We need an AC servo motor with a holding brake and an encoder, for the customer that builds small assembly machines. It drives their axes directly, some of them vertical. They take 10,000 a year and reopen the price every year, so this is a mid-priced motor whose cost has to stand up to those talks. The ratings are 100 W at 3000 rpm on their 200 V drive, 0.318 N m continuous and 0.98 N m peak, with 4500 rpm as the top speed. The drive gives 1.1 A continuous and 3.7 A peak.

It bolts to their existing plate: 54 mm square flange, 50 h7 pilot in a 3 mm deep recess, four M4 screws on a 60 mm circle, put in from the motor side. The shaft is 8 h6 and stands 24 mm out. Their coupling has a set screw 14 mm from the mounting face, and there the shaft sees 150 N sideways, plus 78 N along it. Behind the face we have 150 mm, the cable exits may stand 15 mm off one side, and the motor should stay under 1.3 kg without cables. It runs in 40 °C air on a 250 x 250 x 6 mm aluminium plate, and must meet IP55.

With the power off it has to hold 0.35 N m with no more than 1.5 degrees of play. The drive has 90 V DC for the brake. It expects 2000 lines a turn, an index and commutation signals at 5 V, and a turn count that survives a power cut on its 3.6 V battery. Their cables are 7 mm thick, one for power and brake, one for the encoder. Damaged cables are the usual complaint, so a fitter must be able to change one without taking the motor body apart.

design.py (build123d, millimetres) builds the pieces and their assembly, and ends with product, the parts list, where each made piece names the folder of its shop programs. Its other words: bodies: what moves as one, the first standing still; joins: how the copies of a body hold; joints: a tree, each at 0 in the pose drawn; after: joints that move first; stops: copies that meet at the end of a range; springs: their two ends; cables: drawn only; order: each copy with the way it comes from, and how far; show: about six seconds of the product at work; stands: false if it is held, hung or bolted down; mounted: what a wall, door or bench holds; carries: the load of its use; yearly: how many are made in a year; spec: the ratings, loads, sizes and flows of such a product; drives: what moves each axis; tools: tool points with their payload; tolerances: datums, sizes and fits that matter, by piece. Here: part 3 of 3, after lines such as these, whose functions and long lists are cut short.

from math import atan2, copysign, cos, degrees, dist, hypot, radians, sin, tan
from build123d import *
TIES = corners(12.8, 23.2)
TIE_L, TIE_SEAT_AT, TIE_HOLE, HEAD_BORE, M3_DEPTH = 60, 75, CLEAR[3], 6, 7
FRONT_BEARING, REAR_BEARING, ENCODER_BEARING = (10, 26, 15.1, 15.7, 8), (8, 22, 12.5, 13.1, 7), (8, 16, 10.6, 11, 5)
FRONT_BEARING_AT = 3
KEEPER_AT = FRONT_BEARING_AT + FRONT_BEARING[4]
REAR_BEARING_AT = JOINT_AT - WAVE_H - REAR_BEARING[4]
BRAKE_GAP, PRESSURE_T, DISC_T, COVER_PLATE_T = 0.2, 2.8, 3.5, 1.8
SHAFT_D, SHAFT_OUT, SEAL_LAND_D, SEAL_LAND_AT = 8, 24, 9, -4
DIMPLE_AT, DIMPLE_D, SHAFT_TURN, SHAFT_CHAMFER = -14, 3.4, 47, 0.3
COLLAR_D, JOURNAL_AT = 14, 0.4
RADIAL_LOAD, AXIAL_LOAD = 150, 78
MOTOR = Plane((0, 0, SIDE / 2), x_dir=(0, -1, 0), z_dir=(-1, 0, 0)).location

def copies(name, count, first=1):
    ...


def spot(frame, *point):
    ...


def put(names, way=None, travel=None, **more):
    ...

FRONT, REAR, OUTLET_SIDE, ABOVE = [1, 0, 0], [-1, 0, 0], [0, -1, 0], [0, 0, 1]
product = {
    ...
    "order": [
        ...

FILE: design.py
        # The detector is shifted in its holes until A and B stand in quadrature, and locked before the main board covers it
        {"group": "encoder", "steps": [
            put("Encoder body-1"), put(["Encoder bearing inner-1", "Encoder bearing outer-1"], REAR, 20), put("Bearing shim-1", REAR, 20),
            put(["Encoder bearing inner-2", "Encoder bearing outer-2"], REAR, 20),
            put("@light", REAR, 15), put("@disc hub", REAR, 35), put("@detector", REAR, 15), put(copies("Lock screw", 3), REAR, 20),
            put("@main board", REAR, 15), put("Encoder cap-1", REAR, 25), put(copies("Stack screw", 3), REAR, 35),
            put("Encoder mount-1", FRONT, 10), put(copies("Mount screw", 2), FRONT, 12)]},
        *[{"group": f"tie {k + 1}", "steps": [put(f"Tie screw-{k + 1}"), put(f"Sealing washer-{k + 1}", FRONT, TIE_L + 5)]} for k in range(len(TIES))],
        *[{"group": f"bond {k}", "steps": [put(f"Outlet screw-{k}"), put(f"Bonding washer-{k}", [0, 1, 0], 12)]} for k in (1, 2)],
        # The front bearing is shut in first; the rotor is then pressed home with the inner ring backed up through the seal's seat
        put("Front flange-1"), put(["Front bearing inner-1", "Front bearing outer-1"], REAR, 25), put("Bearing keeper-1", REAR, 20), put(copies("Keeper screw", 3), REAR, 25),
        put("@rotor", REAR, 55), put("Snap ring-1", FRONT, 35), put("O-ring-1", REAR, 90), put("@framed stator", REAR, 95),
        # The fixture holds the shaft by its dimple, with the hub's flats as the dummy's were
        put("@rear end", REAR, 65), *[put(f"@tie {k + 1}", REAR, 90) for k in range(len(TIES))],
        put(["Rear bearing inner-1", "Rear bearing outer-1"], REAR, 25), put("Wave washer-1", REAR, 20),
        put("Bearing keeper-2", REAR, 20), put(copies("Keeper screw", 3, 4), REAR, 20), put("Shaft seal-1", FRONT, 35),
        # Each cable comes finished and tested, with its plugs, grommet and clamp on it
        put("Power plug-1", ABOVE, 20), *[put(name, OUTLET_SIDE, 20) for name in ("Power gasket-1", "Toothed washer-1", "Earth lug-1", "Earth screw-1")],
        put(["Phase plug-1", "Brake plug-1", "Grommet-1"], OUTLET_SIDE, 20),
        *[put(name, OUTLET_SIDE, 20) for name in ("Cable clamp-1", "Power outlet-1", "@bond 1", "@bond 2")],
        # With the brake lifted and the rotor held by direct current, the encoder is turned in its slots to the edge of U, and its feet are tightened
        put("@encoder", REAR, 20), put("Centre screw-1", REAR, 45), put(copies("Mount screw", 2, 3), REAR, 50),
        put("Cover gasket-1", REAR, 50), put("Encoder cover-1", REAR, 50), put(copies("Cover screw", 4), REAR, 60),
        put("Encoder gasket-1", OUTLET_SIDE, 20), put("Encoder plug-1", ABOVE, 20), put(["Board plug-1", "Grommet-2"], OUTLET_SIDE, 20),
        *[put(name, OUTLET_SIDE, 20) for name in ("Cable clamp-2", "Encoder outlet-1")], put(copies("Outlet screw", 2, 3), OUTLET_SIDE, 20),
        put(["Rating label-1", "Approval label-1"], ABOVE, 10),
    ],
    "show": [{"move": {"brake": BRAKE_GAP}, "seconds": 0.4}, {"move": {"shaft": 90}, "seconds": 0.8}, {"move": {"shaft": -90}, "seconds": 1},
             {"move": {"shaft": 1080}, "seconds": 3.4}, {"move": {"brake": 0}, "seconds": 0.4}],
    "carries": [{"on": ["Shaft-1"], "newtons": RADIAL_LOAD}],
    # The shaft's two bearing shoulders set where the rear bearing floats
    "tolerances": {"Shaft": {"general": "ISO 2768-fK",
                             "datums": [[0.5 - COLLAR_D / 2, 0, KEEPER_AT], [-FRONT_BEARING[0] / 2, 0, FRONT_BEARING_AT + FRONT_BEARING[4] / 2]],
                             "features": [{"at": [-REAR_BEARING[0] / 2 - SHAFT_CHAMFER, 0, REAR_BEARING_AT], "place": 0.05}]}},
    "stands": False,
    "mounted": ["Front flange-1"],
    "spec": {
        "grams": 1150,
        "volts": 200, "watts": 100, "ip": 55,
        "mates": [["Front flange-1", "PCD 60"]],
        "loads": [{"on": "Shaft-1", "newtons": RADIAL_LOAD, "way": [0, 0, -1], "at": spot(MOTOR, 0, 0, DIMPLE_AT)},
                  {"on": "Shaft-1", "newtons": AXIAL_LOAD, "way": REAR, "at": spot(MOTOR, 0, 0, -SHAFT_OUT)}, {"joint": "shaft", "newton_metres": 0.98}],
    },
}
